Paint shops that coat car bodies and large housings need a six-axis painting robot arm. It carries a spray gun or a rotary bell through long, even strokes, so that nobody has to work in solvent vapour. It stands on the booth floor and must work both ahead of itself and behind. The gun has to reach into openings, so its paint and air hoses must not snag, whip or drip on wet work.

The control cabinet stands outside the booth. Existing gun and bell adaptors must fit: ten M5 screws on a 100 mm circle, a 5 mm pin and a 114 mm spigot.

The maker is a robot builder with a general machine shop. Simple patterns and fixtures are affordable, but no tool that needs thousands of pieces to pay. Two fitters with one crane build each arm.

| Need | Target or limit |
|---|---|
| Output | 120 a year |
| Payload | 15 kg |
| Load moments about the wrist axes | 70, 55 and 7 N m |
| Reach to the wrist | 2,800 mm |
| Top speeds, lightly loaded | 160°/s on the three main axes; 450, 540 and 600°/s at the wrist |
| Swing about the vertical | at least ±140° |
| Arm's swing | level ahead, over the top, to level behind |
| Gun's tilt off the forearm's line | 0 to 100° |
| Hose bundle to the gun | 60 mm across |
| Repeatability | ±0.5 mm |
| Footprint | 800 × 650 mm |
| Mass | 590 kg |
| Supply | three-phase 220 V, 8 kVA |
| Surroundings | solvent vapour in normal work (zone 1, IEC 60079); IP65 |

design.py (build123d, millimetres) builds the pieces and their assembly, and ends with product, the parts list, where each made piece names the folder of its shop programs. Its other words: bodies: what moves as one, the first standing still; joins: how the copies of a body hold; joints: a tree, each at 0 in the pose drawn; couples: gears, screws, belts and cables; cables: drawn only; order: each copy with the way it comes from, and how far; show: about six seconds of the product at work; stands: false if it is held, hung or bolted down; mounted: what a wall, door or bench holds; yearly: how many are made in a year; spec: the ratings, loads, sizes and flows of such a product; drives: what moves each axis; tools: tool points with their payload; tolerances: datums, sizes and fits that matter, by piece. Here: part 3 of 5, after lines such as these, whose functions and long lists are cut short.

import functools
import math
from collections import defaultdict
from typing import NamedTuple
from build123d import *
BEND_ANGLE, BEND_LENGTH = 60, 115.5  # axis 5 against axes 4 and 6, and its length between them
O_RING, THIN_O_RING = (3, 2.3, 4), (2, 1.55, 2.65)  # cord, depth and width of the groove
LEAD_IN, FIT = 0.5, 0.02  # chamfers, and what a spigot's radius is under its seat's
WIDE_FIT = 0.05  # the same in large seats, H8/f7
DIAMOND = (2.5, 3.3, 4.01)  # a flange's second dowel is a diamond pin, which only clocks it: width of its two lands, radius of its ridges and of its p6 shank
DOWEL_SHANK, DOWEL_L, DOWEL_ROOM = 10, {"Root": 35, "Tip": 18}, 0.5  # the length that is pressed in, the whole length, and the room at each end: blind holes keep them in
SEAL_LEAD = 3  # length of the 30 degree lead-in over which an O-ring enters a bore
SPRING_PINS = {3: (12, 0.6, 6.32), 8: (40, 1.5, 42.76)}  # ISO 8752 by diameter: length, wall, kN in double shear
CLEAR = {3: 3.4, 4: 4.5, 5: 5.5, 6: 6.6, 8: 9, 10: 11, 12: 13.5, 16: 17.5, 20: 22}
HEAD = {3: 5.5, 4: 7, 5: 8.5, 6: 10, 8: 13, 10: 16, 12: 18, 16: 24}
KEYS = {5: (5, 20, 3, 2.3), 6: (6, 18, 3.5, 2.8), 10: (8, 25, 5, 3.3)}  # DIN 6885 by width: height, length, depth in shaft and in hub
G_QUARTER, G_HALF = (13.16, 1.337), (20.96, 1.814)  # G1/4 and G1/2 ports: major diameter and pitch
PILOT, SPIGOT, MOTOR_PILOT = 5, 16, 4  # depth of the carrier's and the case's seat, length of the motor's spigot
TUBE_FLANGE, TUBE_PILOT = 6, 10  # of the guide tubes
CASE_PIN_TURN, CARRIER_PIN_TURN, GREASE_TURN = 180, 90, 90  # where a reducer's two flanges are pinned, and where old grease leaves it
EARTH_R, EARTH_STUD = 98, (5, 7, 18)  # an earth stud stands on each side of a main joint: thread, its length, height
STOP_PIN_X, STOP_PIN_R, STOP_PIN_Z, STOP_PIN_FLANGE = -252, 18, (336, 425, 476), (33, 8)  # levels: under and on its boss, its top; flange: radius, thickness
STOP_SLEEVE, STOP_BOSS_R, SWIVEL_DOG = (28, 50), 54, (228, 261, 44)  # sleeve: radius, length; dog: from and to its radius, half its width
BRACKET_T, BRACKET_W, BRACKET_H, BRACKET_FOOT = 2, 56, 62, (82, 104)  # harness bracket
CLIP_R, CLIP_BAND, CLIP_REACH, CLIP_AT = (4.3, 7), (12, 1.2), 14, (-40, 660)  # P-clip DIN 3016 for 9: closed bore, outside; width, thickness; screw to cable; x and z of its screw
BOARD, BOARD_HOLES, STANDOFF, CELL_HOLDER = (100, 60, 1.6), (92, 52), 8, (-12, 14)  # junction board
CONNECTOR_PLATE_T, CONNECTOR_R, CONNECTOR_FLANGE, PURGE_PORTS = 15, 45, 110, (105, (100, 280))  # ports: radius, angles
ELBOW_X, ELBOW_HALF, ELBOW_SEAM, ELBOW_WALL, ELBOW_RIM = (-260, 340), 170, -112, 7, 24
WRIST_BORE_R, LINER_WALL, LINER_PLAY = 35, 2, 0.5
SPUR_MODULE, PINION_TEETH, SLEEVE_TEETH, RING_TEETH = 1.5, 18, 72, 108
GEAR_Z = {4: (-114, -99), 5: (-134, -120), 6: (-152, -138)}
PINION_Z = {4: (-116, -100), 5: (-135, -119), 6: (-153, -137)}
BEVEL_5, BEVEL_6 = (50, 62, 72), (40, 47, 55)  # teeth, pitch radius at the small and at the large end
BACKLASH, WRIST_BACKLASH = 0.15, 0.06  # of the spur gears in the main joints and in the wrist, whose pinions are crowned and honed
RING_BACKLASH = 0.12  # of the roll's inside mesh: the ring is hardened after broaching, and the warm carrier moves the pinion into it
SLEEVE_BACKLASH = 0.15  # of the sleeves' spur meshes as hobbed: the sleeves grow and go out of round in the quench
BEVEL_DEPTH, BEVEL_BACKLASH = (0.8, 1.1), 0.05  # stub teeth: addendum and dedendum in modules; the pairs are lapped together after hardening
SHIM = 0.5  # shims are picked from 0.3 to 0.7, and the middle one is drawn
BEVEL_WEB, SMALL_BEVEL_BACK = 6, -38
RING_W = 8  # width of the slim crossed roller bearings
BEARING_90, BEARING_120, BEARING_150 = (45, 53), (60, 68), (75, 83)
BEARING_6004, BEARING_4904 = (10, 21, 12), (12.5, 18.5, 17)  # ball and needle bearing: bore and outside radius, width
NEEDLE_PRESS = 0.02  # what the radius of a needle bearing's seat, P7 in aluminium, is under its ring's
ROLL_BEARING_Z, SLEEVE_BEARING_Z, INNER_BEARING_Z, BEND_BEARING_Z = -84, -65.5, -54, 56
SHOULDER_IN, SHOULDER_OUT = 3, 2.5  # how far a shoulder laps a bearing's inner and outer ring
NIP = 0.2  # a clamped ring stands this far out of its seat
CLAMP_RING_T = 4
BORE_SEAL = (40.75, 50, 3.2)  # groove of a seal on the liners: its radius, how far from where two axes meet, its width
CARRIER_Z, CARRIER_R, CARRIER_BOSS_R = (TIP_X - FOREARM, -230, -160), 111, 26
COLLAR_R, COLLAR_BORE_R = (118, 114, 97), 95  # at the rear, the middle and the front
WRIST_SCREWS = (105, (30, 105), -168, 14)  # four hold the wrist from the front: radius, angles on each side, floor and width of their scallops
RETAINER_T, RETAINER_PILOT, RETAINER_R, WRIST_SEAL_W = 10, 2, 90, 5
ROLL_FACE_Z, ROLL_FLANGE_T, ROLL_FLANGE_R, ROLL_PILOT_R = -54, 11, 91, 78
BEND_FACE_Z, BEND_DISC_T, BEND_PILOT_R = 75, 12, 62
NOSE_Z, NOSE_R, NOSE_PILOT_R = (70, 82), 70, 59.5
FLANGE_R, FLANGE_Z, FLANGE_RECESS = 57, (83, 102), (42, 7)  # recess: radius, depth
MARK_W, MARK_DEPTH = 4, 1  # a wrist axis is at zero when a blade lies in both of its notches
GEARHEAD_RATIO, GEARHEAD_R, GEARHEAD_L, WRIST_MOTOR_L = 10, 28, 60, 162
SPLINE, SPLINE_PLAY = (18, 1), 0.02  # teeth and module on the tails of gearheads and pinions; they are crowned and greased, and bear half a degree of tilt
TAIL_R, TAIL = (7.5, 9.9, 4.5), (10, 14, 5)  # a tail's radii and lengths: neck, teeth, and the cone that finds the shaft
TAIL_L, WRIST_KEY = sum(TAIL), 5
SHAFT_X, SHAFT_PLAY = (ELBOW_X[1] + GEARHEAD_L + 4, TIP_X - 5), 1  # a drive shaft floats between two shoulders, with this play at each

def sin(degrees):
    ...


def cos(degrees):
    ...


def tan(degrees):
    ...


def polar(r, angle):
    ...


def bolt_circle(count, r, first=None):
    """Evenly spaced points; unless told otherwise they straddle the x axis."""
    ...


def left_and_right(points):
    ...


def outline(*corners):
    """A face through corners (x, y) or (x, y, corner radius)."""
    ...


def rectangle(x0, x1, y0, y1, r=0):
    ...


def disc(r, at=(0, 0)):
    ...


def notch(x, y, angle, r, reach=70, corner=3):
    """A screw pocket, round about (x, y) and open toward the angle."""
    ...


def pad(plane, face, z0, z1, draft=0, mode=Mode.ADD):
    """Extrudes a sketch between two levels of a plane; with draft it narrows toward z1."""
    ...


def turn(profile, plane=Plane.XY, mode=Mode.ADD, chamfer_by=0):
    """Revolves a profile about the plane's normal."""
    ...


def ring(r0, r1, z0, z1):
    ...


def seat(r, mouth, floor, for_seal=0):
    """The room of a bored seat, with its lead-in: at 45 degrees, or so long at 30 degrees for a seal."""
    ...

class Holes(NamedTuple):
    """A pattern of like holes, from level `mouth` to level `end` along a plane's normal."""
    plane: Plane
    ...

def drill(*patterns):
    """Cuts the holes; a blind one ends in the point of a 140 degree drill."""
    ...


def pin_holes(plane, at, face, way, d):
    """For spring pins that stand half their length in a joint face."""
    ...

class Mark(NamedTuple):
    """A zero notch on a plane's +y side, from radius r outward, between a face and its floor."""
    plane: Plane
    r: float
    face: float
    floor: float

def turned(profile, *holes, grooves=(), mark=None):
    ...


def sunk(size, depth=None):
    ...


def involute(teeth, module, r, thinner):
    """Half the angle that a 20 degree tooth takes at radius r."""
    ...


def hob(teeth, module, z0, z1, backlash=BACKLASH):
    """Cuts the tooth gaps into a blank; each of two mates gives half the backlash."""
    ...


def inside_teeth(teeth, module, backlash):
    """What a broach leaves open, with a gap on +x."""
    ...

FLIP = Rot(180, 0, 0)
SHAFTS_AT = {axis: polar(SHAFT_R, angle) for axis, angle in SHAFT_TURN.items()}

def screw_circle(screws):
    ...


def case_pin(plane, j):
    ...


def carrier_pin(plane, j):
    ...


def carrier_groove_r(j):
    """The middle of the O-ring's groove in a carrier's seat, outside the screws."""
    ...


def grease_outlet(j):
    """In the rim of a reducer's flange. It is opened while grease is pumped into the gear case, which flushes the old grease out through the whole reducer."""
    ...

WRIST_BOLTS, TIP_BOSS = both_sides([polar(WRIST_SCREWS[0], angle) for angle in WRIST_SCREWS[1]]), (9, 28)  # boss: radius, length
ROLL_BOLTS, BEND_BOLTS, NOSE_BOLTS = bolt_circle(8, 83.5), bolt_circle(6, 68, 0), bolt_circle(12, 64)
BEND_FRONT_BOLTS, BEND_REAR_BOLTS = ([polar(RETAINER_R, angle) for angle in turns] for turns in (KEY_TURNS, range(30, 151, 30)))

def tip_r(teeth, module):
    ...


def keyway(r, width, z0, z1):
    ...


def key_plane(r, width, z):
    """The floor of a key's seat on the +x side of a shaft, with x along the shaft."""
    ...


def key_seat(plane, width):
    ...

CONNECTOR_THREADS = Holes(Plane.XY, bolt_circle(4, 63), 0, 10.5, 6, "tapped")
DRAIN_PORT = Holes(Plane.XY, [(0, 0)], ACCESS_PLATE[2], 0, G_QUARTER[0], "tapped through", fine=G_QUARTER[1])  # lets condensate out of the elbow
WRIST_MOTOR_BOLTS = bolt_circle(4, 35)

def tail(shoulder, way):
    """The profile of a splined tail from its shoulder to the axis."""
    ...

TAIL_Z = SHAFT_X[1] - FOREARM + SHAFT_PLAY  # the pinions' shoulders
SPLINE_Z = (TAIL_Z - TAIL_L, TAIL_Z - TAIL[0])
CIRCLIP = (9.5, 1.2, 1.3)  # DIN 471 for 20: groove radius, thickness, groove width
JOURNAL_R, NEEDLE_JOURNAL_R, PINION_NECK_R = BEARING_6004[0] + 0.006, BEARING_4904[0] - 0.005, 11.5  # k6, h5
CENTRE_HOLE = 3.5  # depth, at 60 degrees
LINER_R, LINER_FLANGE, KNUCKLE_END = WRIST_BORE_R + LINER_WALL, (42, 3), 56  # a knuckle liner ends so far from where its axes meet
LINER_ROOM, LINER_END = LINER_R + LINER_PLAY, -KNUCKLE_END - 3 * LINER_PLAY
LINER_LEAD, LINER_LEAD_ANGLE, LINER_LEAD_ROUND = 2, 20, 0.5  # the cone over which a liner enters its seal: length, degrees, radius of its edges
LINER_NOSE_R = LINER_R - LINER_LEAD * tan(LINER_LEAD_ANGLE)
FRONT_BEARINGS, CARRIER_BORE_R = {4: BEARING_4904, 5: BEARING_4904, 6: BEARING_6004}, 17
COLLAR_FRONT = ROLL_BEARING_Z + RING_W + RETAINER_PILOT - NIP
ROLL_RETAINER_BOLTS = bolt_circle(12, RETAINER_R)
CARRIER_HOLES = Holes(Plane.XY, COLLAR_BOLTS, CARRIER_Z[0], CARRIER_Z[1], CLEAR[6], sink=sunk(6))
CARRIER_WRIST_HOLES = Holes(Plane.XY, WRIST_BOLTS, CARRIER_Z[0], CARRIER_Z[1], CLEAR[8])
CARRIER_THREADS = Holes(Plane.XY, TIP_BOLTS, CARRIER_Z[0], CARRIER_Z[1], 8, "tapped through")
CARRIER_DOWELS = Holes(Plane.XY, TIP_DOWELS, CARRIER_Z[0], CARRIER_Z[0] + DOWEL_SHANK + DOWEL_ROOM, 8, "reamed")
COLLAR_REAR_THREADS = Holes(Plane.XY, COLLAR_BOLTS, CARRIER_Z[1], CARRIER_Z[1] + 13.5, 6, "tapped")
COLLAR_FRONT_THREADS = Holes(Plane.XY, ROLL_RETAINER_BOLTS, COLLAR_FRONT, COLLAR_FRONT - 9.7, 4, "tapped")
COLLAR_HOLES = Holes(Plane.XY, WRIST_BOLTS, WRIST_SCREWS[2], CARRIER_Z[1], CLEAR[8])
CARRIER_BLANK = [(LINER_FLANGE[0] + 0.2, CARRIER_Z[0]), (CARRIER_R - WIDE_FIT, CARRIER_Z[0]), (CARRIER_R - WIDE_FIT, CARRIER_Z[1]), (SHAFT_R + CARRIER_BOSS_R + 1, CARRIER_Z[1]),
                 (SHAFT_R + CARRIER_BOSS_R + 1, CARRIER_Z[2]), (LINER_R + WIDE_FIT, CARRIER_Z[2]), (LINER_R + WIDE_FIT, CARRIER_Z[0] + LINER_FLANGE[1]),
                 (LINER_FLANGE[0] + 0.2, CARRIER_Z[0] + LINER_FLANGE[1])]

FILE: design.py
COLLAR = [(CARRIER_R, CARRIER_Z[0] + 0.5), (COLLAR_R[0], CARRIER_Z[0] + 0.5), (COLLAR_R[0], -210, 400), (COLLAR_R[1], -165, 300), (COLLAR_R[2], COLLAR_FRONT), (BEARING_150[1], COLLAR_FRONT),
          (BEARING_150[1], ROLL_BEARING_Z), (BEARING_150[1] - SHOULDER_OUT, ROLL_BEARING_Z), (BEARING_150[1] - SHOULDER_OUT, ROLL_BEARING_Z - 6),
          (COLLAR_BORE_R, ROLL_BEARING_Z - 6), (COLLAR_BORE_R, CARRIER_Z[1]), (CARRIER_R, CARRIER_Z[1])]
LINER = [(WRIST_BORE_R, CARRIER_Z[0]), (LINER_FLANGE[0], CARRIER_Z[0]), (LINER_FLANGE[0], CARRIER_Z[0] + LINER_FLANGE[1]), (LINER_R, CARRIER_Z[0] + LINER_FLANGE[1]),
         (LINER_R, LINER_END - LINER_LEAD), (LINER_NOSE_R, LINER_END), (WRIST_BORE_R, LINER_END)]
KNUCKLE_LINER = [(WRIST_BORE_R, -KNUCKLE_END), (LINER_NOSE_R, -KNUCKLE_END, LINER_LEAD_ROUND), (LINER_R, LINER_LEAD - KNUCKLE_END, LINER_LEAD_ROUND),
                 (LINER_R, LINER_R), (WRIST_BORE_R, LINER_R)]


def front_seat_r(bearing):
    return bearing[1] - NEEDLE_PRESS * (bearing == BEARING_4904)


@functools.cache
def make_pinion_carrier():
    with BuildPart() as carrier:
        turn(CARRIER_BLANK, chamfer_by=LEAD_IN)
        split(bisect_by=Plane.XY.offset(CARRIER_Z[1]), keep=Keep.BOTTOM)
        for axis, bearing in FRONT_BEARINGS.items():
            shaft = Plane(Pos(*SHAFTS_AT[axis]))
            turn(ring(0, CARRIER_BOSS_R, *CARRIER_Z[1:]), shaft)
            turn(ring(0, CARRIER_BORE_R, CARRIER_Z[0], CARRIER_Z[2]), shaft, Mode.SUBTRACT)
            turn(seat(BEARING_6004[1], CARRIER_Z[0], CARRIER_Z[0] + BEARING_6004[2]), shaft, Mode.SUBTRACT)
            turn(seat(front_seat_r(bearing), CARRIER_Z[2], CARRIER_Z[2] - bearing[2]), shaft, Mode.SUBTRACT)
        drill(CARRIER_HOLES, CARRIER_WRIST_HOLES, CARRIER_THREADS, CARRIER_DOWELS)
    return carrier.part


@functools.cache
def make_collar():
    *_, floor, width = WRIST_SCREWS
    with BuildPart() as collar:
        turn(COLLAR, chamfer_by=LEAD_IN)
        for x, y in WRIST_BOLTS:
            pad(Plane.XY, notch(x, y, math.degrees(math.atan2(y, x)), width / 2), floor, COLLAR_FRONT, mode=Mode.SUBTRACT)
        drill(COLLAR_REAR_THREADS, COLLAR_FRONT_THREADS, COLLAR_HOLES)
    return collar.part


@functools.cache
def make_liner():
    """It keeps the paint hoses off the turning sleeves."""
    return turned(LINER)


def needle_journal():
    """From the rear bearing, which holds the pinion both ways, through the needle bearing."""
    return CARRIER_Z[0] + BEARING_6004[2], CARRIER_Z[2] + 1


def wrist_pinion_blank(axis):
    (back, front), tip, (start, end) = PINION_Z[axis], tip_r(PINION_TEETH, SPUR_MODULE), needle_journal()
    on_needles = [(JOURNAL_R, start), (NEEDLE_JOURNAL_R, start), (NEEDLE_JOURNAL_R, end), (PINION_NECK_R, end)]
    on_balls = [(JOURNAL_R, CARRIER_Z[2]), (PINION_NECK_R, CARRIER_Z[2])]
    return [*reversed(tail(TAIL_Z, -1)), (JOURNAL_R, TAIL_Z), *(on_needles if FRONT_BEARINGS[axis] == BEARING_4904 else on_balls), (PINION_NECK_R, back), (tip, back), (tip, front), (0, front)]


@functools.cache
def make_wrist_pinion(axis):
    (groove_r, _, groove_w), end = CIRCLIP, SPLINE_Z[0]
    with BuildPart() as pinion:
        turn(wrist_pinion_blank(axis), chamfer_by=LEAD_IN)
        turn(ring(groove_r, groove_r + 2, CARRIER_Z[0] - groove_w, CARRIER_Z[0]), mode=Mode.SUBTRACT)
        turn([(0, end), (CENTRE_HOLE * tan(30), end), (0, end + CENTRE_HOLE)], mode=Mode.SUBTRACT)
        hob(*SPLINE, *SPLINE_Z, SPLINE_PLAY)
        hob(PINION_TEETH, SPUR_MODULE, *PINION_Z[axis], WRIST_BACKLASH)
    return pinion.part


# ================================================================ wrist: bevel teeth. The apex of the pitch cone is the origin, and the teeth face +z
CONE = 90 - BEND_ANGLE / 2


def on_cone(teeth, r, height):
    """(r, z) of the point that stands so many modules over the pitch cone at pitch radius r."""
    lift = height * 2 * r / teeth
    return (r + lift * cos(CONE), -r / tan(CONE) + lift * sin(CONE))


def bevel_face(teeth, small, large):
    """The tips from the large end to the small one, and on down the inner cone."""
    return [on_cone(teeth, large, BEVEL_DEPTH[0]), on_cone(teeth, small, BEVEL_DEPTH[0]), on_cone(teeth, small, -BEVEL_DEPTH[1] - 0.2)]


def flank_point(teeth, large, r, height):
    """On the +y flank of the gap on +x. The flank is the involute of the spur gear that the back cone unrolls to."""
    unrolled, (radius, z) = teeth / cos(CONE), on_cone(teeth, r, height)
    half_gap = 180 / unrolled - involute(unrolled, 1, unrolled / 2 + height, BEVEL_BACKLASH / 2 * teeth / (2 * large))
    return Vector(*polar(radius, half_gap / cos(CONE)), z)


def tooth_gap(teeth, large, r):
    """The section of the gap on +x at pitch radius r."""
    heights = (-BEVEL_DEPTH[1], 0, BEVEL_DEPTH[0] + 0.2)
    left = [flank_point(teeth, large, r, height) for height in heights]
    right = [Vector(p.X, -p.Y, p.Z) for p in left]
    return [Edge.make_line(right[0], left[0]), Edge.make_three_point_arc(*left), Edge.make_line(left[2], right[2]), Edge.make_three_point_arc(*reversed(right))]


def bevel_teeth(teeth, small, large, first_gap=0):
    ends = [Wire(tooth_gap(teeth, large, r)) for r in (small - 1.5, large + 4)]
    gap = Solid.make_loft(ends, ruled=True)
    add([Rot(0, 0, (k + first_gap) * 360 / teeth) * gap for k in range(teeth)], mode=Mode.SUBTRACT)

# ================================================================ wrist: hubs, retainers, sleeves and gears
# Each bearing ring has a clamp, nut or picked shim of its own. Each gear is screwed and pinned, so that the wrist comes apart with a key.
SEAL_LAND_R = BEARING_150[0] + SHOULDER_IN
INNER_FRONT = INNER_BEARING_Z + RING_W  # the face of a 90 bearing toward its gear
INNER_SHOULDER_R, OUTER_SHOULDER_R = BEARING_90[0] + SHOULDER_OUT, BEARING_90[1] - SHOULDER_OUT
SLEEVE_FRONT, SLEEVE_SHOULDER_R = SLEEVE_BEARING_Z + RING_W, BEARING_120[1] - SHOULDER_OUT
CLAMP_RINGS = {BEARING_90: (58.8, bolt_circle(8, 56, 0)), BEARING_120: (74.5, bolt_circle(12, 71.5, 0))}  # outside, screws
TUBE_END, TUBE_BOLT_R = SMALL_BEVEL_BACK - SHIM, (LINER_ROOM + BEARING_90[0]) / 2
TUBE_BOLTS, TUBE_PINS = bolt_circle(6, TUBE_BOLT_R), bolt_circle(2, TUBE_BOLT_R, 0)
RING_CARRIER_BOLTS, RING_CARRIER_PINS, RING_BOLTS = bolt_circle(8, 69.5), bolt_circle(2, 69.5, 0), bolt_circle(12, 89)
DRIVEN_BOLTS, DRIVEN_PINS = bolt_circle(8, 56), bolt_circle(2, 56, 0)
RING_R, RING_PILOT = 93, (83.5, 85.5, 2)  # the ring gear's outside; its pilot: inner and outer radius, length


def clamp_threads(bearing, face, way):
    return Holes(Plane.XY, CLAMP_RINGS[bearing][1], face, face + way * 7, 3, "tapped")


def clamp_holes(bearing):
    return Holes(Plane.XY, CLAMP_RINGS[bearing][1], CLAMP_RING_T, 0, CLEAR[3])


def tube_end_holes(face, way):
    """Threads and pin holes for a small bevel gear."""
    return Holes(Plane.XY, TUBE_BOLTS, face, face + way * 7, 4, "tapped"), pin_holes(Plane.XY, TUBE_PINS, face, way, 3)


# the grooves for the liners' seals, from where two axes meet: at a tube's near end, and where the next liner comes in
SEAL_GROOVES = [(BORE_SEAL[1], BORE_SEAL[1] + BORE_SEAL[2]), (BEND_LENGTH - BORE_SEAL[1] - BORE_SEAL[2], BEND_LENGTH - BORE_SEAL[1])]
SLEEVE_GROOVES = [(-far, -near) for near, far in SEAL_GROOVES]

RETAINER = [(SEAL_LAND_R + 1.5, 0), (BEARING_150[1] - WIDE_FIT, 0), (BEARING_150[1] - WIDE_FIT, RETAINER_PILOT), (COLLAR_R[2], RETAINER_PILOT), (COLLAR_R[2], RETAINER_T),
            (SEAL_LAND_R + 5, RETAINER_T), (SEAL_LAND_R + 5, RETAINER_T - WRIST_SEAL_W), (SEAL_LAND_R + 1.5, RETAINER_T - WRIST_SEAL_W)]
ROLL_RETAINER_HOLES, BEND_RETAINER_HOLES = (Holes(Plane.XY, at, RETAINER_T, RETAINER_PILOT, CLEAR[4], sink=sunk(4)) for at in (ROLL_RETAINER_BOLTS, BEND_FRONT_BOLTS))
BEND_REAR_THREADS = Holes(Plane.XY, BEND_REAR_BOLTS, RETAINER_PILOT, RETAINER_T, 4, "tapped through")
ROLL_RETAINER_MARK = Mark(Plane.XY, ROLL_FLANGE_R - 4, RETAINER_T, RETAINER_T - MARK_DEPTH)
BEND_RETAINER_MARK = Mark(Plane.XY, COLLAR_R[2] - MARK_DEPTH, RETAINER_T, RETAINER_T - 4)

ROLL_HUB_BACK, ROLL_FLANGE_BACK, ROLL_HUB_FACE, ROLL_HUB_BORE_R = ROLL_BEARING_Z - SHIM, ROLL_FACE_Z - ROLL_FLANGE_T, ROLL_FACE_Z - SHIM, 64
ROLL_HUB = [(ROLL_HUB_BORE_R, ROLL_HUB_BACK), (BEARING_150[0], ROLL_HUB_BACK), (BEARING_150[0], ROLL_BEARING_Z + RING_W), (SEAL_LAND_R, ROLL_BEARING_Z + RING_W),
            (SEAL_LAND_R, ROLL_FLANGE_BACK), (ROLL_FLANGE_R, ROLL_FLANGE_BACK), (ROLL_FLANGE_R, ROLL_HUB_FACE), (ROLL_PILOT_R - WIDE_FIT, ROLL_HUB_FACE),
            (ROLL_PILOT_R - WIDE_FIT, ROLL_FACE_Z + 4), (ROLL_PILOT_R - 3, ROLL_FACE_Z + 4), (ROLL_PILOT_R - 3, SLEEVE_FRONT - NIP), (BEARING_120[1], SLEEVE_FRONT - NIP),
            (BEARING_120[1], SLEEVE_BEARING_Z), (SLEEVE_SHOULDER_R, SLEEVE_BEARING_Z), (SLEEVE_SHOULDER_R, SLEEVE_BEARING_Z - 2), (ROLL_HUB_BORE_R, SLEEVE_BEARING_Z - 2)]
ROLL_HUB_HOLES = Holes(Plane.XY, ROLL_BOLTS, ROLL_FLANGE_BACK, ROLL_HUB_FACE, CLEAR[5], sink=sunk(5))
ROLL_HUB_THREADS = Holes(Plane.XY, RING_CARRIER_BOLTS, ROLL_HUB_BACK, ROLL_HUB_BACK + 12.5, 5, "tapped")
ROLL_HUB_PINS, ROLL_HUB_CLAMP = pin_holes(Plane.XY, RING_CARRIER_PINS, ROLL_HUB_BACK, 1, 3), clamp_threads(BEARING_120, SLEEVE_FRONT - NIP, -1)
ROLL_HUB_MARK = Mark(Plane.XY, ROLL_FLANGE_R - MARK_DEPTH, ROLL_FLANGE_BACK, ROLL_FLANGE_BACK + 6)

RING_SEAT, RING_PLATE_FRONT, RING_WEB = GEAR_Z[4][1], ROLL_BEARING_Z - 7, GEAR_Z[4][1] + 5.5
RING_CARRIER = [(61, RING_WEB), (75, RING_WEB), (75, RING_SEAT), (RING_PILOT[0], RING_SEAT), (RING_PILOT[0], RING_SEAT - RING_PILOT[2] + 0.2),
                (RING_PILOT[1] - FIT, RING_SEAT - RING_PILOT[2] + 0.2), (RING_PILOT[1] - FIT, RING_SEAT), (RING_R, RING_SEAT), (RING_R, RING_PLATE_FRONT),
                (SEAL_LAND_R, RING_PLATE_FRONT), (SEAL_LAND_R, ROLL_HUB_BACK), (ROLL_HUB_BORE_R - FIT, ROLL_HUB_BACK), (ROLL_HUB_BORE_R - FIT, ROLL_HUB_BACK + 3), (61, ROLL_HUB_BACK + 3)]
RING_CARRIER_HOLES, RING_CARRIER_PIN_HOLES = (Holes(Plane.XY, at, RING_WEB, ROLL_HUB_BACK, d) for at, d in ((RING_CARRIER_BOLTS, CLEAR[5]), (RING_CARRIER_PINS, 3)))
RING_CARRIER_THREADS = Holes(Plane.XY, RING_BOLTS, RING_SEAT, RING_PLATE_FRONT, 4, "tapped through")
RING_TIP_R = SPUR_MODULE * (RING_TEETH / 2 - 0.8)
RING_BLANK = [(RING_TIP_R, GEAR_Z[4][0]), (RING_R, GEAR_Z[4][0]), (RING_R, RING_SEAT), (RING_PILOT[1], RING_SEAT), (RING_PILOT[1], RING_SEAT - RING_PILOT[2]),
              (RING_TIP_R, RING_SEAT - RING_PILOT[2])]
RING_HOLES = Holes(Plane.XY, RING_BOLTS, GEAR_Z[4][0], RING_SEAT, CLEAR[4])

# the outer sleeve has its spur gear at one end and the driving bevel gear at the other
# its threads lie between the two and stay under 35 HRC: they get stop-off paste before carburising, which its steps leave out
LARGE_TIPS, LARGE_RECESS_R, DRIVING_BACK = bevel_face(*BEVEL_5), 59.8, -49
LARGE_FACE = [*LARGE_TIPS, (LARGE_RECESS_R, LARGE_TIPS[2][1])]
SLEEVE_TIP_R, SLEEVE_NECK_R, SLEEVE_BORE_R = tip_r(SLEEVE_TEETH, SPUR_MODULE), 51.5, INNER_SHOULDER_R + 0.5
NUT_THREAD, NUT_R, NUT_Z, NUT_SLOTS = (115, 1.5), 63, (SLEEVE_BEARING_Z - 11, SLEEVE_BEARING_Z), (6, 2)  # four slots for its key: width, depth
NUT_RELIEF = (NUT_THREAD[0] / 2 - 1.2, SLEEVE_BEARING_Z + NIP - 3, SLEEVE_BEARING_Z + NIP)
OUTER_SLEEVE = [(SLEEVE_BORE_R, GEAR_Z[5][0]), (SLEEVE_TIP_R, GEAR_Z[5][0]), (SLEEVE_TIP_R, GEAR_Z[5][1]), (SLEEVE_NECK_R, GEAR_Z[5][1]), (SLEEVE_NECK_R, NUT_Z[0]),
                (NUT_THREAD[0] / 2, NUT_Z[0]), (NUT_THREAD[0] / 2, NUT_RELIEF[1]), NUT_RELIEF[:2], NUT_RELIEF[::2], (BEARING_120[0], NUT_RELIEF[2]), (BEARING_120[0], SLEEVE_FRONT),
                (BEARING_120[0] + SHOULDER_IN, SLEEVE_FRONT), (BEARING_120[0] + SHOULDER_IN, DRIVING_BACK), (LARGE_TIPS[0][0], DRIVING_BACK), *LARGE_FACE,
                (LARGE_RECESS_R, INNER_FRONT - NIP), (BEARING_90[1], INNER_FRONT - NIP), (BEARING_90[1], INNER_BEARING_Z), (OUTER_SHOULDER_R, INNER_BEARING_Z),
                (OUTER_SHOULDER_R, INNER_BEARING_Z - 2), (SLEEVE_BORE_R, INNER_BEARING_Z - 2)]
SLEEVE_CLAMP = clamp_threads(BEARING_90, INNER_FRONT - NIP, -1)

INNER_NECK = (42, GEAR_Z[6][1], -68)
INNER_SLEEVE = [(LINER_ROOM, GEAR_Z[6][0]), (SLEEVE_TIP_R, GEAR_Z[6][0]), (SLEEVE_TIP_R, GEAR_Z[6][1]), INNER_NECK[:2], INNER_NECK[::2], (INNER_SHOULDER_R, INNER_NECK[2]),
                (INNER_SHOULDER_R, INNER_BEARING_Z), (BEARING_90[0], INNER_BEARING_Z), (BEARING_90[0], TUBE_END), (LINER_ROOM, TUBE_END)]
INNER_SLEEVE_HOLES = tube_end_holes(TUBE_END, -1)

SMALL_TIPS, SMALL_SEAT_R, SMALL_RECESS_R = bevel_face(*BEVEL_6), BEARING_90[0] + FIT, 45.2
SMALL_BEVEL = [(LINER_ROOM, SMALL_BEVEL_BACK), (SMALL_SEAT_R, SMALL_BEVEL_BACK), (SMALL_SEAT_R, INNER_FRONT + SHIM), (INNER_SHOULDER_R, INNER_FRONT + SHIM), (INNER_SHOULDER_R, SMALL_BEVEL_BACK),
               (SMALL_TIPS[0][0], SMALL_BEVEL_BACK), *SMALL_TIPS, (SMALL_RECESS_R, SMALL_TIPS[2][1]), (SMALL_RECESS_R, SMALL_BEVEL_BACK + BEVEL_WEB), (LINER_ROOM, SMALL_BEVEL_BACK + BEVEL_WEB)]
SMALL_BEVEL_HOLES, SMALL_BEVEL_PINS = (Holes(Plane.XY, at, SMALL_BEVEL_BACK + BEVEL_WEB, SMALL_BEVEL_BACK, d) for at, d in ((TUBE_BOLTS, CLEAR[4]), (TUBE_PINS, 3)))

DRIVEN_SEAT, DRIVEN_SEAT_R = 50, BEARING_120[0] + FIT  # the driven bevel gear lies on the bend hub's end face
DRIVEN_BEVEL = [(OUTER_SHOULDER_R, -DRIVEN_SEAT), (DRIVEN_SEAT_R, -DRIVEN_SEAT), (DRIVEN_SEAT_R, SHIM - BEND_BEARING_Z), (SEAL_LAND_R, SHIM - BEND_BEARING_Z), (SEAL_LAND_R, -51),
                (LARGE_TIPS[0][0], -51), *LARGE_FACE, (LARGE_RECESS_R, BEVEL_WEB - DRIVEN_SEAT), (OUTER_SHOULDER_R, BEVEL_WEB - DRIVEN_SEAT)]
DRIVEN_HOLES, DRIVEN_PIN_HOLES = (Holes(Plane.XY, at, BEVEL_WEB - DRIVEN_SEAT, -DRIVEN_SEAT, d) for at, d in ((DRIVEN_BOLTS, CLEAR[4]), (DRIVEN_PINS, 3)))

BEND_HUB_BACK, IDLER_BEARING_Z = BEND_BEARING_Z - SHIM + NIP, BEND_LENGTH + INNER_BEARING_Z
BEND_HUB = [(OUTER_SHOULDER_R, DRIVEN_SEAT), (BEARING_120[0], DRIVEN_SEAT), (BEARING_120[0], BEND_HUB_BACK), (BEARING_150[0], BEND_HUB_BACK), (BEARING_150[0], BEND_BEARING_Z + RING_W),
            (SEAL_LAND_R, BEND_BEARING_Z + RING_W), (SEAL_LAND_R, BEND_FACE_Z), (BEND_PILOT_R - WIDE_FIT, BEND_FACE_Z), (BEND_PILOT_R - WIDE_FIT, BEND_FACE_Z + 3),
            (BEND_PILOT_R - 2.7, BEND_FACE_Z + 3), (BEND_PILOT_R - 2.7, IDLER_BEARING_Z + RING_W - NIP), (BEARING_90[1], IDLER_BEARING_Z + RING_W - NIP),
            (BEARING_90[1], IDLER_BEARING_Z), (OUTER_SHOULDER_R, IDLER_BEARING_Z)]
BEND_HUB_HOLES = Holes(Plane.XY, BEND_BOLTS, BEND_HUB_BACK, BEND_FACE_Z, CLEAR[5], sink=sunk(5, 8.3))
BEND_HUB_THREADS = Holes(Plane.XY, DRIVEN_BOLTS, DRIVEN_SEAT, DRIVEN_SEAT + 11.5, 4, "tapped")
BEND_HUB_PINS, BEND_HUB_CLAMP = pin_holes(Plane.XY, DRIVEN_PINS, DRIVEN_SEAT, 1, 3), clamp_threads(BEARING_90, IDLER_BEARING_Z + RING_W - NIP, -1)

IDLER = [(LINER_ROOM, -TUBE_END), (BEARING_90[0], -TUBE_END), (BEARING_90[0], -INNER_FRONT), (INNER_SHOULDER_R, -INNER_FRONT), (INNER_SHOULDER_R, IDLER_BEARING_Z),
         (BEARING_90[0], IDLER_BEARING_Z), (BEARING_90[0], BEND_LENGTH + TUBE_END), (LINER_ROOM, BEND_LENGTH + TUBE_END)]
TUBE_REAR_HOLES, IDLER_FRONT_HOLES = tube_end_holes(-TUBE_END, 1), tube_end_holes(BEND_LENGTH + TUBE_END, -1)

NOSE_SEAL, NOSE_BACK = (INNER_SHOULDER_R + 6, 6), NIP - INNER_FRONT  # seal: outer radius, width
NOSE = [(BEARING_90[1], NOSE_BACK), (NOSE_PILOT_R - WIDE_FIT, NOSE_BACK), (NOSE_PILOT_R - WIDE_FIT, NOSE_Z[0]), (NOSE_R, NOSE_Z[0]), (NOSE_R, NOSE_Z[1]), (NOSE_SEAL[0], NOSE_Z[1]),
        (NOSE_SEAL[0], NOSE_Z[1] - NOSE_SEAL[1]), (OUTER_SHOULDER_R, NOSE_Z[1] - NOSE_SEAL[1]), (OUTER_SHOULDER_R, -INNER_BEARING_Z), (BEARING_90[1], -INNER_BEARING_Z)]
NOSE_CLAMP = clamp_threads(BEARING_90, NOSE_BACK, 1)
NOSE_HOLES = Holes(Plane.XY, NOSE_BOLTS, NOSE_Z[1], NOSE_Z[0], CLEAR[4], sink=sunk(4))
NOSE_MARK = Mark(Plane.XY, FLANGE_R - MARK_DEPTH, NOSE_Z[1], NOSE_Z[1] - MARK_DEPTH)

FLANGE_SEAT, FLANGE_BOLTS, FLANGE_PINS = FLANGE_Z[0] + 3, bolt_circle(6, 41), [polar(40, 0)]
FLANGE_HUB = [(LINER_ROOM, -TUBE_END), (BEARING_90[0], -TUBE_END), (BEARING_90[0], -INNER_BEARING_Z), (INNER_SHOULDER_R, -INNER_BEARING_Z), (INNER_SHOULDER_R, FLANGE_SEAT),
              (WRIST_BORE_R, FLANGE_SEAT), (WRIST_BORE_R, -LINER_END), (LINER_ROOM, -LINER_END)]
FLANGE_HUB_HOLES = Holes(Plane.XY, FLANGE_BOLTS, FLANGE_SEAT, FLANGE_SEAT - 8.5, 5, "tapped"), pin_holes(Plane.XY, FLANGE_PINS, FLANGE_SEAT, -1, 3)
FLANGE_FLOOR = FLANGE_Z[1] - FLANGE_RECESS[1]
TOOL_FLANGE = [(WRIST_BORE_R, FLANGE_SEAT), (INNER_SHOULDER_R + FIT, FLANGE_SEAT), (INNER_SHOULDER_R + FIT, FLANGE_Z[0]), (FLANGE_R, FLANGE_Z[0]), (FLANGE_R, FLANGE_Z[1]),
               (FLANGE_RECESS[0], FLANGE_Z[1]), (FLANGE_RECESS[0], FLANGE_FLOOR), (WRIST_BORE_R, FLANGE_FLOOR, 1)]
FLANGE_HOLES = Holes(Plane.XY, FLANGE_BOLTS, FLANGE_Z[1], FLANGE_SEAT, CLEAR[5], sink=sunk(5, FLANGE_RECESS[1]))
FLANGE_PIN_HOLE = Holes(Plane.XY, FLANGE_PINS, FLANGE_FLOOR, FLANGE_SEAT, 3)
TOOL_THREADS = Holes(Plane.XY, bolt_circle(10, 50, 0), FLANGE_Z[1], FLANGE_Z[1] - 10, 5, "tapped")
TOOL_PIN = Holes(Plane.XY, [polar(50, 18)], FLANGE_Z[1], FLANGE_Z[1] - 8, 5, "reamed")
FLANGE_MARK = Mark(Plane.XY, FLANGE_R - MARK_DEPTH, FLANGE_Z[0], FLANGE_Z[0] + 6)


@functools.cache
def make_roll_retainer():
    return turned(RETAINER, ROLL_RETAINER_HOLES, mark=ROLL_RETAINER_MARK)


@functools.cache
def make_bend_retainer():
    return turned(RETAINER, BEND_RETAINER_HOLES, BEND_REAR_THREADS, mark=BEND_RETAINER_MARK)


@functools.cache
def make_roll_hub():
    return turned(ROLL_HUB, ROLL_HUB_HOLES, ROLL_HUB_THREADS, ROLL_HUB_PINS, ROLL_HUB_CLAMP, mark=ROLL_HUB_MARK)


@functools.cache
def make_ring_carrier():
    return turned(RING_CARRIER, RING_CARRIER_HOLES, RING_CARRIER_PIN_HOLES, RING_CARRIER_THREADS)


@functools.cache
def make_bend_hub():
    return turned(BEND_HUB, BEND_HUB_HOLES, BEND_HUB_THREADS, BEND_HUB_PINS, BEND_HUB_CLAMP)


@functools.cache
def make_idler_tube():
    return turned(IDLER, *TUBE_REAR_HOLES, *IDLER_FRONT_HOLES, grooves=SEAL_GROOVES)


@functools.cache
def make_flange_hub():
    return turned(FLANGE_HUB, *TUBE_REAR_HOLES, *FLANGE_HUB_HOLES, grooves=SEAL_GROOVES[:1])


@functools.cache
def make_tool_flange():
    return turned(TOOL_FLANGE, FLANGE_HOLES, FLANGE_PIN_HOLE, TOOL_THREADS, TOOL_PIN, mark=FLANGE_MARK)


@functools.cache
def make_nose():
    return turned(NOSE, NOSE_HOLES, NOSE_CLAMP, mark=NOSE_MARK)


def flat_ring(r0, r1, thickness, *holes):
    with BuildPart() as piece:
        turn(ring(r0, r1, 0, thickness))
        if holes:
            drill(*holes)
    return piece.part


@functools.cache
def make_clamp_ring(bearing):
    """It holds a bearing's outer ring in its seat."""
    return flat_ring(bearing[1] - SHOULDER_OUT, CLAMP_RINGS[bearing][0], CLAMP_RING_T, clamp_holes(bearing))


@functools.cache
def make_roll_shim():
    """It sets the backlash of the large bevel gears."""
    return flat_ring(ROLL_PILOT_R + 0.5, ROLL_FLANGE_R - 0.5, SHIM, Holes(Plane.XY, ROLL_BOLTS, 0, SHIM, CLEAR[5]))


@functools.cache
def make_gear_shim():
    """It sets a small bevel gear's depth in its mate."""
    return flat_ring(BEARING_90[0] + 0.15, INNER_SHOULDER_R + 0.5, SHIM)


@functools.cache
def make_bearing_shim():
    """It is picked to nip a main bearing's inner ring by 0.02 to 0.05 when the gear or its carrier lies on the hub."""
    return flat_ring(BEARING_150[0] + 0.15, SEAL_LAND_R, SHIM)


@functools.cache
def make_sleeve_nut():
    width, depth = NUT_SLOTS
    with BuildPart() as nut:
        turn(ring(0, NUT_R, *NUT_Z), chamfer_by=LEAD_IN)
        turn(ring(0, NUT_THREAD[0] / 2, *NUT_Z), mode=Mode.SUBTRACT)
        for angle in (0, 90):
            pad(Plane(Rot(0, 0, angle)), rectangle(-NUT_R - 1, NUT_R + 1, -width / 2, width / 2), NUT_Z[0], NUT_Z[0] + depth, mode=Mode.SUBTRACT)
    return nut.part


@functools.cache
def make_knuckle_liner():
    """Half of a mitred elbow that rides in the seals of the tubes on both sides of a knuckle, and keeps hoses and grease apart there."""
    with BuildPart() as liner:
        turn(KNUCKLE_LINER)
        split(bisect_by=Plane(Rot(BEND_ANGLE / 2, 0, 0)), keep=Keep.BOTTOM)
    return liner.part


def ring_gear_room():
    """A tooth of the ring stands on +x."""
    return Rot(0, 0, 180 / RING_TEETH) * inside_teeth(RING_TEETH, SPUR_MODULE, 2 * RING_BACKLASH - WRIST_BACKLASH)


@functools.cache
def make_ring_gear():
    with BuildPart() as gear:
        turn(RING_BLANK, chamfer_by=LEAD_IN / 2)
        pad(Plane.XY, ring_gear_room(), *GEAR_Z[4], mode=Mode.SUBTRACT)
        drill(RING_HOLES)
    return gear.part


@functools.cache
def make_outer_sleeve():
    with BuildPart() as sleeve:
        add(turned(OUTER_SLEEVE, SLEEVE_CLAMP))
        hob(SLEEVE_TEETH, SPUR_MODULE, *GEAR_Z[5], 2 * SLEEVE_BACKLASH - WRIST_BACKLASH)
        bevel_teeth(*BEVEL_5, first_gap=0.5)
    return sleeve.part


@functools.cache
def make_inner_sleeve():
    with BuildPart() as sleeve:
        add(turned(INNER_SLEEVE, *INNER_SLEEVE_HOLES, grooves=SLEEVE_GROOVES))
        hob(SLEEVE_TEETH, SPUR_MODULE, *GEAR_Z[6], 2 * SLEEVE_BACKLASH - WRIST_BACKLASH)
    return sleeve.part


@functools.cache
def make_driven_bevel():
    with BuildPart() as gear:
        add(turned(DRIVEN_BEVEL, DRIVEN_HOLES, DRIVEN_PIN_HOLES))
        bevel_teeth(*BEVEL_5)
    return gear.part


@functools.cache
def make_small_bevel():
    """A quarter pitch lies between its first gap and its pins, so that two like gears mesh."""
    with BuildPart() as gear:
        add(turned(SMALL_BEVEL, SMALL_BEVEL_HOLES, SMALL_BEVEL_PINS))
        bevel_teeth(*BEVEL_6, first_gap=0.25)
    return gear.part


# ================================================================ bought units
GAP = 0.2  # between the fixed and the turning parts of a unit
SOCKET_L = 14
PORT_STUDS, PURGE_UNIT_H = {G_QUARTER: 12, G_HALF: 14}, 52  # ISO 228 thread lengths
END_SCREWS = {8: 20, 12: 25}  # lengths of the screws that hold the motor pinions
SHAFT_SHORT = 0.5  # a motor's shaft ends so far inside its pinion, so that the washer clamps the pinion
WRIST_FRAME, WRIST_FLANGE_T = 60, 8
WRIST_SOCKETS = (-WRIST_MOTOR_L + 45, -WRIST_MOTOR_L + 8)  # power and encoder, along the motor


def case_holes(j):
    return Holes(Plane.XY, screw_circle(j.case_screws), *j.flange_z, CLEAR[j.case_screws[0]])


def carrier_threads(j):
    return [Holes(Plane.XY, screw_circle(screws), 0, screws[3] - grip + 4, screws[0], "tapped") for screws, grip in ((j.carrier_screws, j.seat), (j.tube_screws, TUBE_FLANGE))]


def input_threads(j):
    return Holes(Plane.XY, screw_circle(j.gear_screws), j.gear_z[0], j.height + 1, j.gear_screws[0], "tapped through")


def o_ring_z(j):
    return j.flange_z[1] + SPIGOT / 2


def race(r, z, size):
    """A row of balls at radius r, drawn as a ridge on the inner part that runs in a groove of the outer one."""
    return [(r - 1, z - size - 1), (r + size, z), (r - 1, z + size + 1)]


def main_bearings(j, play=0):
    for z in (0.25 * j.height, 0.85 * j.height):
        turn(race(j.carrier_r + play, z, 7), mode=Mode.SUBTRACT if play else Mode.ADD)


@functools.cache
def make_reducer_case(j):
    (back, front), body, (_, depth, width) = j.flange_z, j.case_r - WIDE_FIT, O_RING
    with BuildPart() as case:
        turn([(j.carrier_r + GAP, PILOT + 3), (body, PILOT + 3), (body, back), (j.flange_r, back), (j.flange_r, front), (body, front), (body, j.height),
              (j.carrier_r + GAP, j.height)], chamfer_by=1)
        turn(ring(j.case_r - depth, j.case_r, o_ring_z(j) - width / 2, o_ring_z(j) + width / 2), mode=Mode.SUBTRACT)
        main_bearings(j, GAP)
        drill(case_holes(j), Holes(Plane.XY, case_pin(Plane.XY, j).at, back, front, 8), grease_outlet(j))
        way_out = j.carrier_r + 11  # the passage from the output bearing to the grease outlet
        pad(grease_outlet(j).plane, disc(2), 0, way_out - j.flange_r, mode=Mode.SUBTRACT)
        pad(Plane.XY, disc(2.5, polar(way_out, GREASE_TURN)), 0.25 * j.height - 3, (back + front) / 2 + 3, mode=Mode.SUBTRACT)
        pad(Plane((0, 0, 0.25 * j.height), z_dir=(*polar(1, GREASE_TURN), 0)), disc(2), j.carrier_r, way_out, mode=Mode.SUBTRACT)
    return case.part


@functools.cache
def make_reducer_carrier(j):
    with BuildPart() as carrier:
        turn(ring(j.bore_r, j.carrier_r - WIDE_FIT, 0, j.height), chamfer_by=LEAD_IN)
        main_bearings(j)
        turn(race(j.bore_r, j.height - 15, 4), mode=Mode.SUBTRACT)
        turn(seat(j.bore_r, 0, SEAL_LEAD, SEAL_LEAD - 1), mode=Mode.SUBTRACT)
        drill(*carrier_threads(j), carrier_pin(Plane.XY, j))
    return carrier.part


@functools.cache
def make_reducer_input(j):
    """The sleeve that the centre gear turns."""
    (bore, pilot, flange), face = j.sleeve_r, j.gear_z[0]
    with BuildPart() as sleeve:
        turn([(bore, 12), (j.bore_r - GAP, 12), (j.bore_r - GAP, j.height + 1), (flange, j.height + 1), (flange, face), (pilot - FIT, face),
              (pilot - FIT, face + 6), (bore, face + 6)], chamfer_by=LEAD_IN)
        turn(race(j.bore_r - GAP, j.height - 15, 4))
        drill(input_threads(j))
    return sleeve.part


def motor_holes(j):
    return Holes(Plane.XY, screw_circle(j.motor_screws), j.floor_z[2] + j.motor[2], j.floor_z[2], CLEAR[j.motor_screws[0]])


def motor_sockets(j):
    """The mouths of the power and the encoder socket, at the motor's rear."""
    end = j.floor_z[2] + j.motor[1]
    return (0.72 * j.motor[0], 0, end), (0, 0, end + SOCKET_L)


def rotor_drum(r, face, length, gap=0):
    """The magnets' drum in a motor of radius r; the brake and the encoder lie behind it."""
    return ring(0, 0.52 * r + gap, face + 0.15 * length - gap, face + 0.58 * length + gap)


@functools.cache
def make_motor_stator(j):
    (r, length, flange), face, half = j.motor, j.floor_z[2], j.frame / 2
    power, encoder = motor_sockets(j)
    with BuildPart() as stator:
        pad(Plane.XY, rectangle(-half, half, -half, half, j.frame / 8), face, face + flange)
        turn([(j.shaft[0] + 4 + GAP, face - MOTOR_PILOT), (j.spigot_r - WIDE_FIT, face - MOTOR_PILOT), (j.spigot_r - WIDE_FIT, face + 1), (r, face + 1), (r, face + length - 25, 6),
              (0.45 * r, face + length - 25), (0.45 * r, face + length, 4), (8, face + length), (8, encoder[2]), (0, encoder[2]), (0, face + 1), (j.shaft[0] + 4 + GAP, face + 1)])
        pad(Plane.XY, disc(0.18 * r, power[:2]), face + length - 25, power[2])
        turn(ring(0, j.shaft[0] + 4 + GAP, face, face + length - 60), mode=Mode.SUBTRACT)
        turn(rotor_drum(r, face, length, 0.5), mode=Mode.SUBTRACT)
        drill(motor_holes(j))
    return stator.part


def motor_key(j):
    return key_plane(*j.shaft, sum(j.pinion_z) / 2 + 0.5)


def shaft_thread(j):
    return Holes(Plane.XY, [(0, 0)], j.pinion_z[0] + SHAFT_SHORT, j.pinion_z[0] + END_SCREWS[j.washer[0]], j.washer[0], "tapped")


@functools.cache
def make_motor_rotor(j):
    r, back, front, end = j.shaft[0], j.pinion_z[0] + SHAFT_SHORT, j.pinion_z[1], j.floor_z[2] + j.motor[1] - 60 - GAP
    with BuildPart() as rotor:
        turn([(0, back), (r - FIT / 2, back), (r - FIT / 2, front), (r + 4, front), (r + 4, end), (0, end)], chamfer_by=LEAD_IN)
        turn(rotor_drum(j.motor[0], j.floor_z[2], j.motor[1]))
        key_seat(motor_key(j), j.shaft[1])
        drill(shaft_thread(j))
    return rotor.part


# the wrist's gearmotors: z = 0 is the motor plate's rear face
WRIST_MOTOR_HOLES = Holes(Plane.XY, WRIST_MOTOR_BOLTS, -2 * WRIST_FLANGE_T, 0, CLEAR[5])
WRIST_SHAFT_R = 7
WRIST_MOTOR_KEY = key_plane(WRIST_SHAFT_R, WRIST_KEY, 10)


def wrist_frame():
    return rectangle(-WRIST_FRAME / 2, WRIST_FRAME / 2, -WRIST_FRAME / 2, WRIST_FRAME / 2, 5)


@functools.cache
def make_wrist_stator():
    face = -WRIST_FLANGE_T
    with BuildPart() as stator:
        pad(Plane.XY, wrist_frame(), face - WRIST_FLANGE_T, face)
        turn([(0, face - WRIST_MOTOR_L), (29, face - WRIST_MOTOR_L, 3), (29, face), (25 - FIT, face), (25 - FIT, face + 3), (0, face + 3)])
        for z, r in zip(WRIST_SOCKETS, (9, 7)):
            pad(Plane.YZ, disc(r, (0, z)), 0, -29 - SOCKET_L)
        turn(ring(0, WRIST_SHAFT_R + GAP, -WRIST_MOTOR_L + 30, 0), mode=Mode.SUBTRACT)
        turn(rotor_drum(29, WRIST_FLANGE_T, WRIST_MOTOR_L, 0.5), Plane(FLIP), Mode.SUBTRACT)
        drill(WRIST_MOTOR_HOLES)
    return stator.part


@functools.cache
def make_wrist_rotor():
    with BuildPart() as rotor:
        turn(ring(0, WRIST_SHAFT_R - FIT / 2, -WRIST_MOTOR_L + 30 + GAP, 22), chamfer_by=LEAD_IN)
        key_seat(WRIST_MOTOR_KEY, WRIST_KEY)
        turn(rotor_drum(29, WRIST_FLANGE_T, WRIST_MOTOR_L), Plane(FLIP))
    return rotor.part


@functools.cache
def make_gearhead_case():
    with BuildPart() as case:
        pad(Plane.XY, wrist_frame(), -WRIST_FLANGE_T, 0)
        turn(ring(0, GEARHEAD_R - FIT, 0, GEARHEAD_L))
        turn(ring(0, 25, -WRIST_FLANGE_T, -WRIST_FLANGE_T + 4), mode=Mode.SUBTRACT)
        turn(ring(0, 12 + GAP, -WRIST_FLANGE_T, GEARHEAD_L), mode=Mode.SUBTRACT)
        turn(ring(0, 20 + GAP, 14 - GAP, 44 + GAP), mode=Mode.SUBTRACT)
        drill(WRIST_MOTOR_HOLES)
    return case.part


@functools.cache
def make_gearhead_input():
    with BuildPart() as hub:
        turn([(WRIST_SHAFT_R, -3), (12, -3), (12, 14), (20, 14), (20, 28), (0, 28), (0, 23), (WRIST_SHAFT_R, 23)], chamfer_by=LEAD_IN)
        keyway(WRIST_SHAFT_R, WRIST_KEY, -3, 23)
    return hub.part


@functools.cache
def make_gearhead_output():
    shoulder = SHAFT_X[0] - ELBOW_X[1] - SHAFT_PLAY
    with BuildPart() as output:
        turn([(0, 28 + GAP), (20, 28 + GAP), (20, 44), (12, 44), (12, shoulder), *tail(shoulder, 1)], chamfer_by=LEAD_IN)
        hob(*SPLINE, shoulder + TAIL[0], shoulder + TAIL_L, SPLINE_PLAY)
    return output.part


@functools.cache
def make_roller_ring(bearing, outer):
    """A ring of a slim crossed roller bearing; the rollers are drawn as a ridge on the inner one."""
    pitch, middle = sum(bearing) / 2, RING_W / 2
    edge, track = bearing[outer], pitch + (0.2 if outer else -0.2)
    ridge = [(track, middle + 2), (track + 2, middle), (track, middle - 2)]
    with BuildPart() as track_ring:
        turn([(edge, 0), (edge, RING_W), (track, RING_W), *ridge, (track, 0)], chamfer_by=0.3)
    return track_ring.part


BALL_TRACK = (13.3, 17.7)  # the 6004's inner ring ends, and its outer ring begins, at these radii


def ball_row(play=0):
    return Solid.make_torus(sum(BALL_TRACK) / 2, 3.2 + play, Plane.XY.offset(BEARING_6004[2] / 2))


@functools.cache
def make_ball_ring(outer):
    bore, outside, width = BEARING_6004
    with BuildPart() as track_ring:
        turn(ring(BALL_TRACK[1], outside, 0, width) if outer else ring(bore, BALL_TRACK[0], 0, width), chamfer_by=0.5)
        add(ball_row(0.03), mode=Mode.SUBTRACT)
    return track_ring.part


@functools.cache
def make_ball_cage():
    """The balls with their cage, drawn as one ring."""
    with BuildPart() as cage:
        add(ball_row())
    return cage.part


NEEDLE_TRACK_R, NEEDLE_RIB = 15.5, 1.5


@functools.cache
def make_needle_ring():
    bore, outside, width = BEARING_4904
    with BuildPart() as track_ring:
        turn(ring(bore + 1.2, outside, 0, width), chamfer_by=0.3)
        turn(ring(bore, NEEDLE_TRACK_R, NEEDLE_RIB, width - NEEDLE_RIB), mode=Mode.SUBTRACT)
    return track_ring.part


@functools.cache
def make_needle_cage():
    """The needles with their cage, drawn as one ring."""
    return turned(ring(BEARING_4904[0], NEEDLE_TRACK_R - FIT, NEEDLE_RIB + GAP, BEARING_4904[2] - NEEDLE_RIB - GAP))


@functools.cache
def make_bore_seal():
    """A PTFE ring that an O-ring behind it presses on the liner, drawn as one ring that fills its groove's depth."""
    r, _, width = BORE_SEAL
    with BuildPart() as seal:
        turn([(LINER_R - 0.2, 1), (LINER_R + 0.4, 0.2), (r, 0.2), (r, width - 0.2), (LINER_R + 0.4, width - 0.2), (LINER_R - 0.2, width - 1)])
    return seal.part


@functools.cache
def make_shaft_seal(shaft_r, bore_r, width):
    """Its closed side is on z = 0."""
    section = bore_r - shaft_r
    shape = [(0.3, 0), (1, 0), (1, 1), (0.78, 1), (0.78, 0.3), (0.45, 0.3), (0.45, 0.9), (0.25, 0.9), (-0.03, 0.7), (0.3, 0.3)]
    with BuildPart() as seal:
        turn([(shaft_r + a * section, b * width) for a, b in shape])
    return seal.part


def joint_o_rings(j):
    """Bore radius and cord of a main joint's O-rings."""
    (cord, depth, _), (thin, thin_depth, _) = O_RING, THIN_O_RING
    return {"case": (j.case_r - depth, cord), "carrier": (carrier_groove_r(j) - cord / 2, cord), "motor": (j.spigot_r - cord, cord), "tube": (j.bore_r - thin_depth, thin)}


CONNECTOR_O_RING = (CONNECTOR_R + 2.5, O_RING[0])


@functools.cache
def make_o_ring(bore_r, cord):
    with BuildPart() as o_ring:
        Torus(bore_r + cord / 2, cord / 2)
    return o_ring.part


def hexagon_socket(across_flats, top, depth):
    with BuildSketch(mode=Mode.PRIVATE) as hexagon:
        RegularPolygon(across_flats / 2, 6, major_radius=False)
    pad(Plane.XY, hexagon.face(), top, top - depth, mode=Mode.SUBTRACT)

@functools.cache
def make_cap_screw(size, length):
    across_flats = {3: 2.5, 4: 3, 5: 4, 6: 5, 8: 6, 10: 8, 12: 10, 16: 14}[size]
    with BuildPart() as screw:
        turn([(0, -length), (size / 2 - 0.3, -length), (size / 2, 0.3 - length), (size / 2, 0), (HEAD[size] / 2, 0), (HEAD[size] / 2, 0.9 * size),
              (HEAD[size] / 2 - 0.1 * size, size), (0, size)])
        hexagon_socket(across_flats, size, 0.55 * size)
    return screw.part


@functools.cache
def make_button_screw():
    """ISO 7380 M6 x 12."""
    with BuildPart() as screw:
        turn([(0, -12), (2.4, -12), (3, -11.4), (3, 0), (5.25, 0), (5.25, 0.5), (4.4, 2.3, 4), (2.4, 3.3), (0, 3.3)])
        hexagon_socket(4, 3.3, 2.1)
    return screw.part


@functools.cache
def make_plug(length):
    """A headless M8 with a hexagon socket: the grease plug, whose taper of 1:16 isn't drawn, or the set screw that blanks a spare thread"""
    with BuildPart() as plug:
        turn(ring(0, 4, -length, 0), chamfer_by=0.6)
        hexagon_socket(4, 0, 4)
    return plug.part


@functools.cache
def make_washer(bore, outside, thickness):
    with BuildPart() as washer:
        turn(ring(bore / 2, outside / 2, 0, thickness))
    return washer.part


@functools.cache
def make_end_washer(j):
    _, r, thickness, bore, _ = j.washer
    with BuildPart() as washer:
        turn(ring(bore / 2, r, -thickness, 0))
    return washer.part


@functools.cache
def make_key(width):
    with BuildPart() as key:
        with BuildSketch():
            SlotOverall(KEYS[width][1], width)
        extrude(amount=KEYS[width][0])
    return key.part


@functools.cache
def make_dowel(length):
    return turned(ring(0, 4, 0, length))


@functools.cache
def make_diamond_pin(length):
    land, ridge, shank = DIAMOND
    with BuildPart() as pin:
        add(make_dowel(length))
        turn(ring(0, shank, 2, DOWEL_SHANK))
        for way in (-1, 1):
            flanks = outline(*left_and_right([(4, way * (land / 2 - 0.1)), (4, way * 5)]), (0, way * ridge))
            pad(Plane.XY, flanks, DOWEL_SHANK, length, mode=Mode.SUBTRACT)
    return pin.part


@functools.cache
def make_spring_pin(d):
    length, wall, _ = SPRING_PINS[d]
    with BuildPart() as pin:
        turn([(d / 2 - wall, 0), (d / 2 - wall / 2, 0), (d / 2, -wall), (d / 2, wall - length), (d / 2 - wall / 2, -length), (d / 2 - wall, -length)])
        pad(Plane.XY, rectangle(-0.06 * d, 0.06 * d, -d, 0), 0, -length, mode=Mode.SUBTRACT)
    return pin.part


@functools.cache
def make_circlip():
    r, thickness, _ = CIRCLIP
    with BuildPart() as clip:
        pad(Plane.XY, disc(r + 2.1, (0, 0.5)), 0, thickness)
        pad(Plane.XY, rectangle(-5.8, 5.8, -r - 3.5, -r + 3, 1.5), 0, thickness)
        pad(Plane.XY, disc(r), 0, thickness, mode=Mode.SUBTRACT)
        pad(Plane.XY, rectangle(-1.8, 1.8, -2 * r, 0), 0, thickness, mode=Mode.SUBTRACT)
    return clip.part


@functools.cache
def make_bush(bore, groove, rim):
    return turned([(bore, -3, 1.5), (rim, -3), (rim, 0), (groove, 0), (groove, BRACKET_T), (rim, BRACKET_T), (rim, BRACKET_T + 3), (bore, BRACKET_T + 3, 1.5)])


CLIP_HOLE = Holes(Plane.XY, [(0, 0)], CLIP_BAND[1], 0, CLEAR[5])


@functools.cache
def make_cable_clip():
    (bore, r), (width, t), y = CLIP_R, CLIP_BAND, -CLIP_REACH
    with BuildPart() as clip:
        pad(Plane.YZ, outline((width / 2, 0), (width / 2, t), (y + r, t), (y + r, 2 * r, r), (y - r, 2 * r, r), (y - r, 0, r)), -width / 2, width / 2)
        pad(Plane.YZ, disc(bore, (y, r)), -width / 2, width / 2, mode=Mode.SUBTRACT)
        drill(CLIP_HOLE)
    return clip.part


@functools.cache
def make_buffer(r, length, size, stud_length):
    return turned([(0, -stud_length), (size / 2, -stud_length), (size / 2, 0), (r, 0), (r, length, 3), (0, length)])


@functools.cache
def make_stop_sleeve():
    return turned(ring(STOP_PIN_R - 0.5, STOP_SLEEVE[0], 0, STOP_SLEEVE[1]))


def fitting(profile, across_flats, hexagon):
    """A turned fitting that seats on z = 0, with a hexagon between two levels."""
    with BuildPart() as body:
        turn(profile)
        with BuildSketch(Plane.XY.offset(hexagon[0])):
            RegularPolygon(across_flats / 2, 6, major_radius=False)
        extrude(amount=hexagon[1] - hexagon[0])
    return body.part


@functools.cache
def make_purge_nozzle():
    r = G_QUARTER[0] / 2
    return fitting([(0, -32), (r - 1, -32), (r - 1, -11), (r, -11), (r, 2), (7, 8), (7, 26, 3), (0, 26)], 19, (0, 8))


@functools.cache
def make_purge_unit(port, r, across_flats):
    """The pressure switch, or the exhaust valve with its flow switch, shut. The port's bore ends at the diaphragm or the valve's seat, and an M12 plug is at the other end."""
    thread, length, bore = port[0] / 2, PORT_STUDS[port], port[0] / 2 - 3.5
    return fitting([(0, -1), (bore, -1), (bore, -length), (thread, -length), (thread, 8), (r, 8), (r, PURGE_UNIT_H - 12, 2), (6, PURGE_UNIT_H - 12), (6, PURGE_UNIT_H), (0, PURGE_UNIT_H)],
                   across_flats, (0, 8))


@functools.cache
def make_drain_plug():
    """DIN 910 G1/4."""
    r = G_QUARTER[0] / 2
    return fitting([(0, -DRAIN_PORT.depth), (r, -DRAIN_PORT.depth), (r, 0), (9, 0), (9, 3), (0, 3)], 13, (3, 9))


@functools.cache
def make_earth_stud():
    size, length, height = EARTH_STUD
    return fitting(ring(0, size / 2, -length, height), 8, (0, 11))


STANDOFF_STUD = 4
STANDOFF_THREAD = Holes(Plane.XY, [(0, 0)], STANDOFF, STANDOFF - 6, 3, "tapped through")


@functools.cache
def make_standoff():
    with BuildPart() as standoff:
        add(fitting(ring(0, 1.5, -STANDOFF_STUD, 1), 5.5, (0, STANDOFF)))
        drill(STANDOFF_THREAD)
    return standoff.part


CONNECTOR_HOLES = Holes(Plane.XY, CONNECTOR_THREADS.at, -7, 0, CLEAR[6])
CONNECTOR_TOP = 24
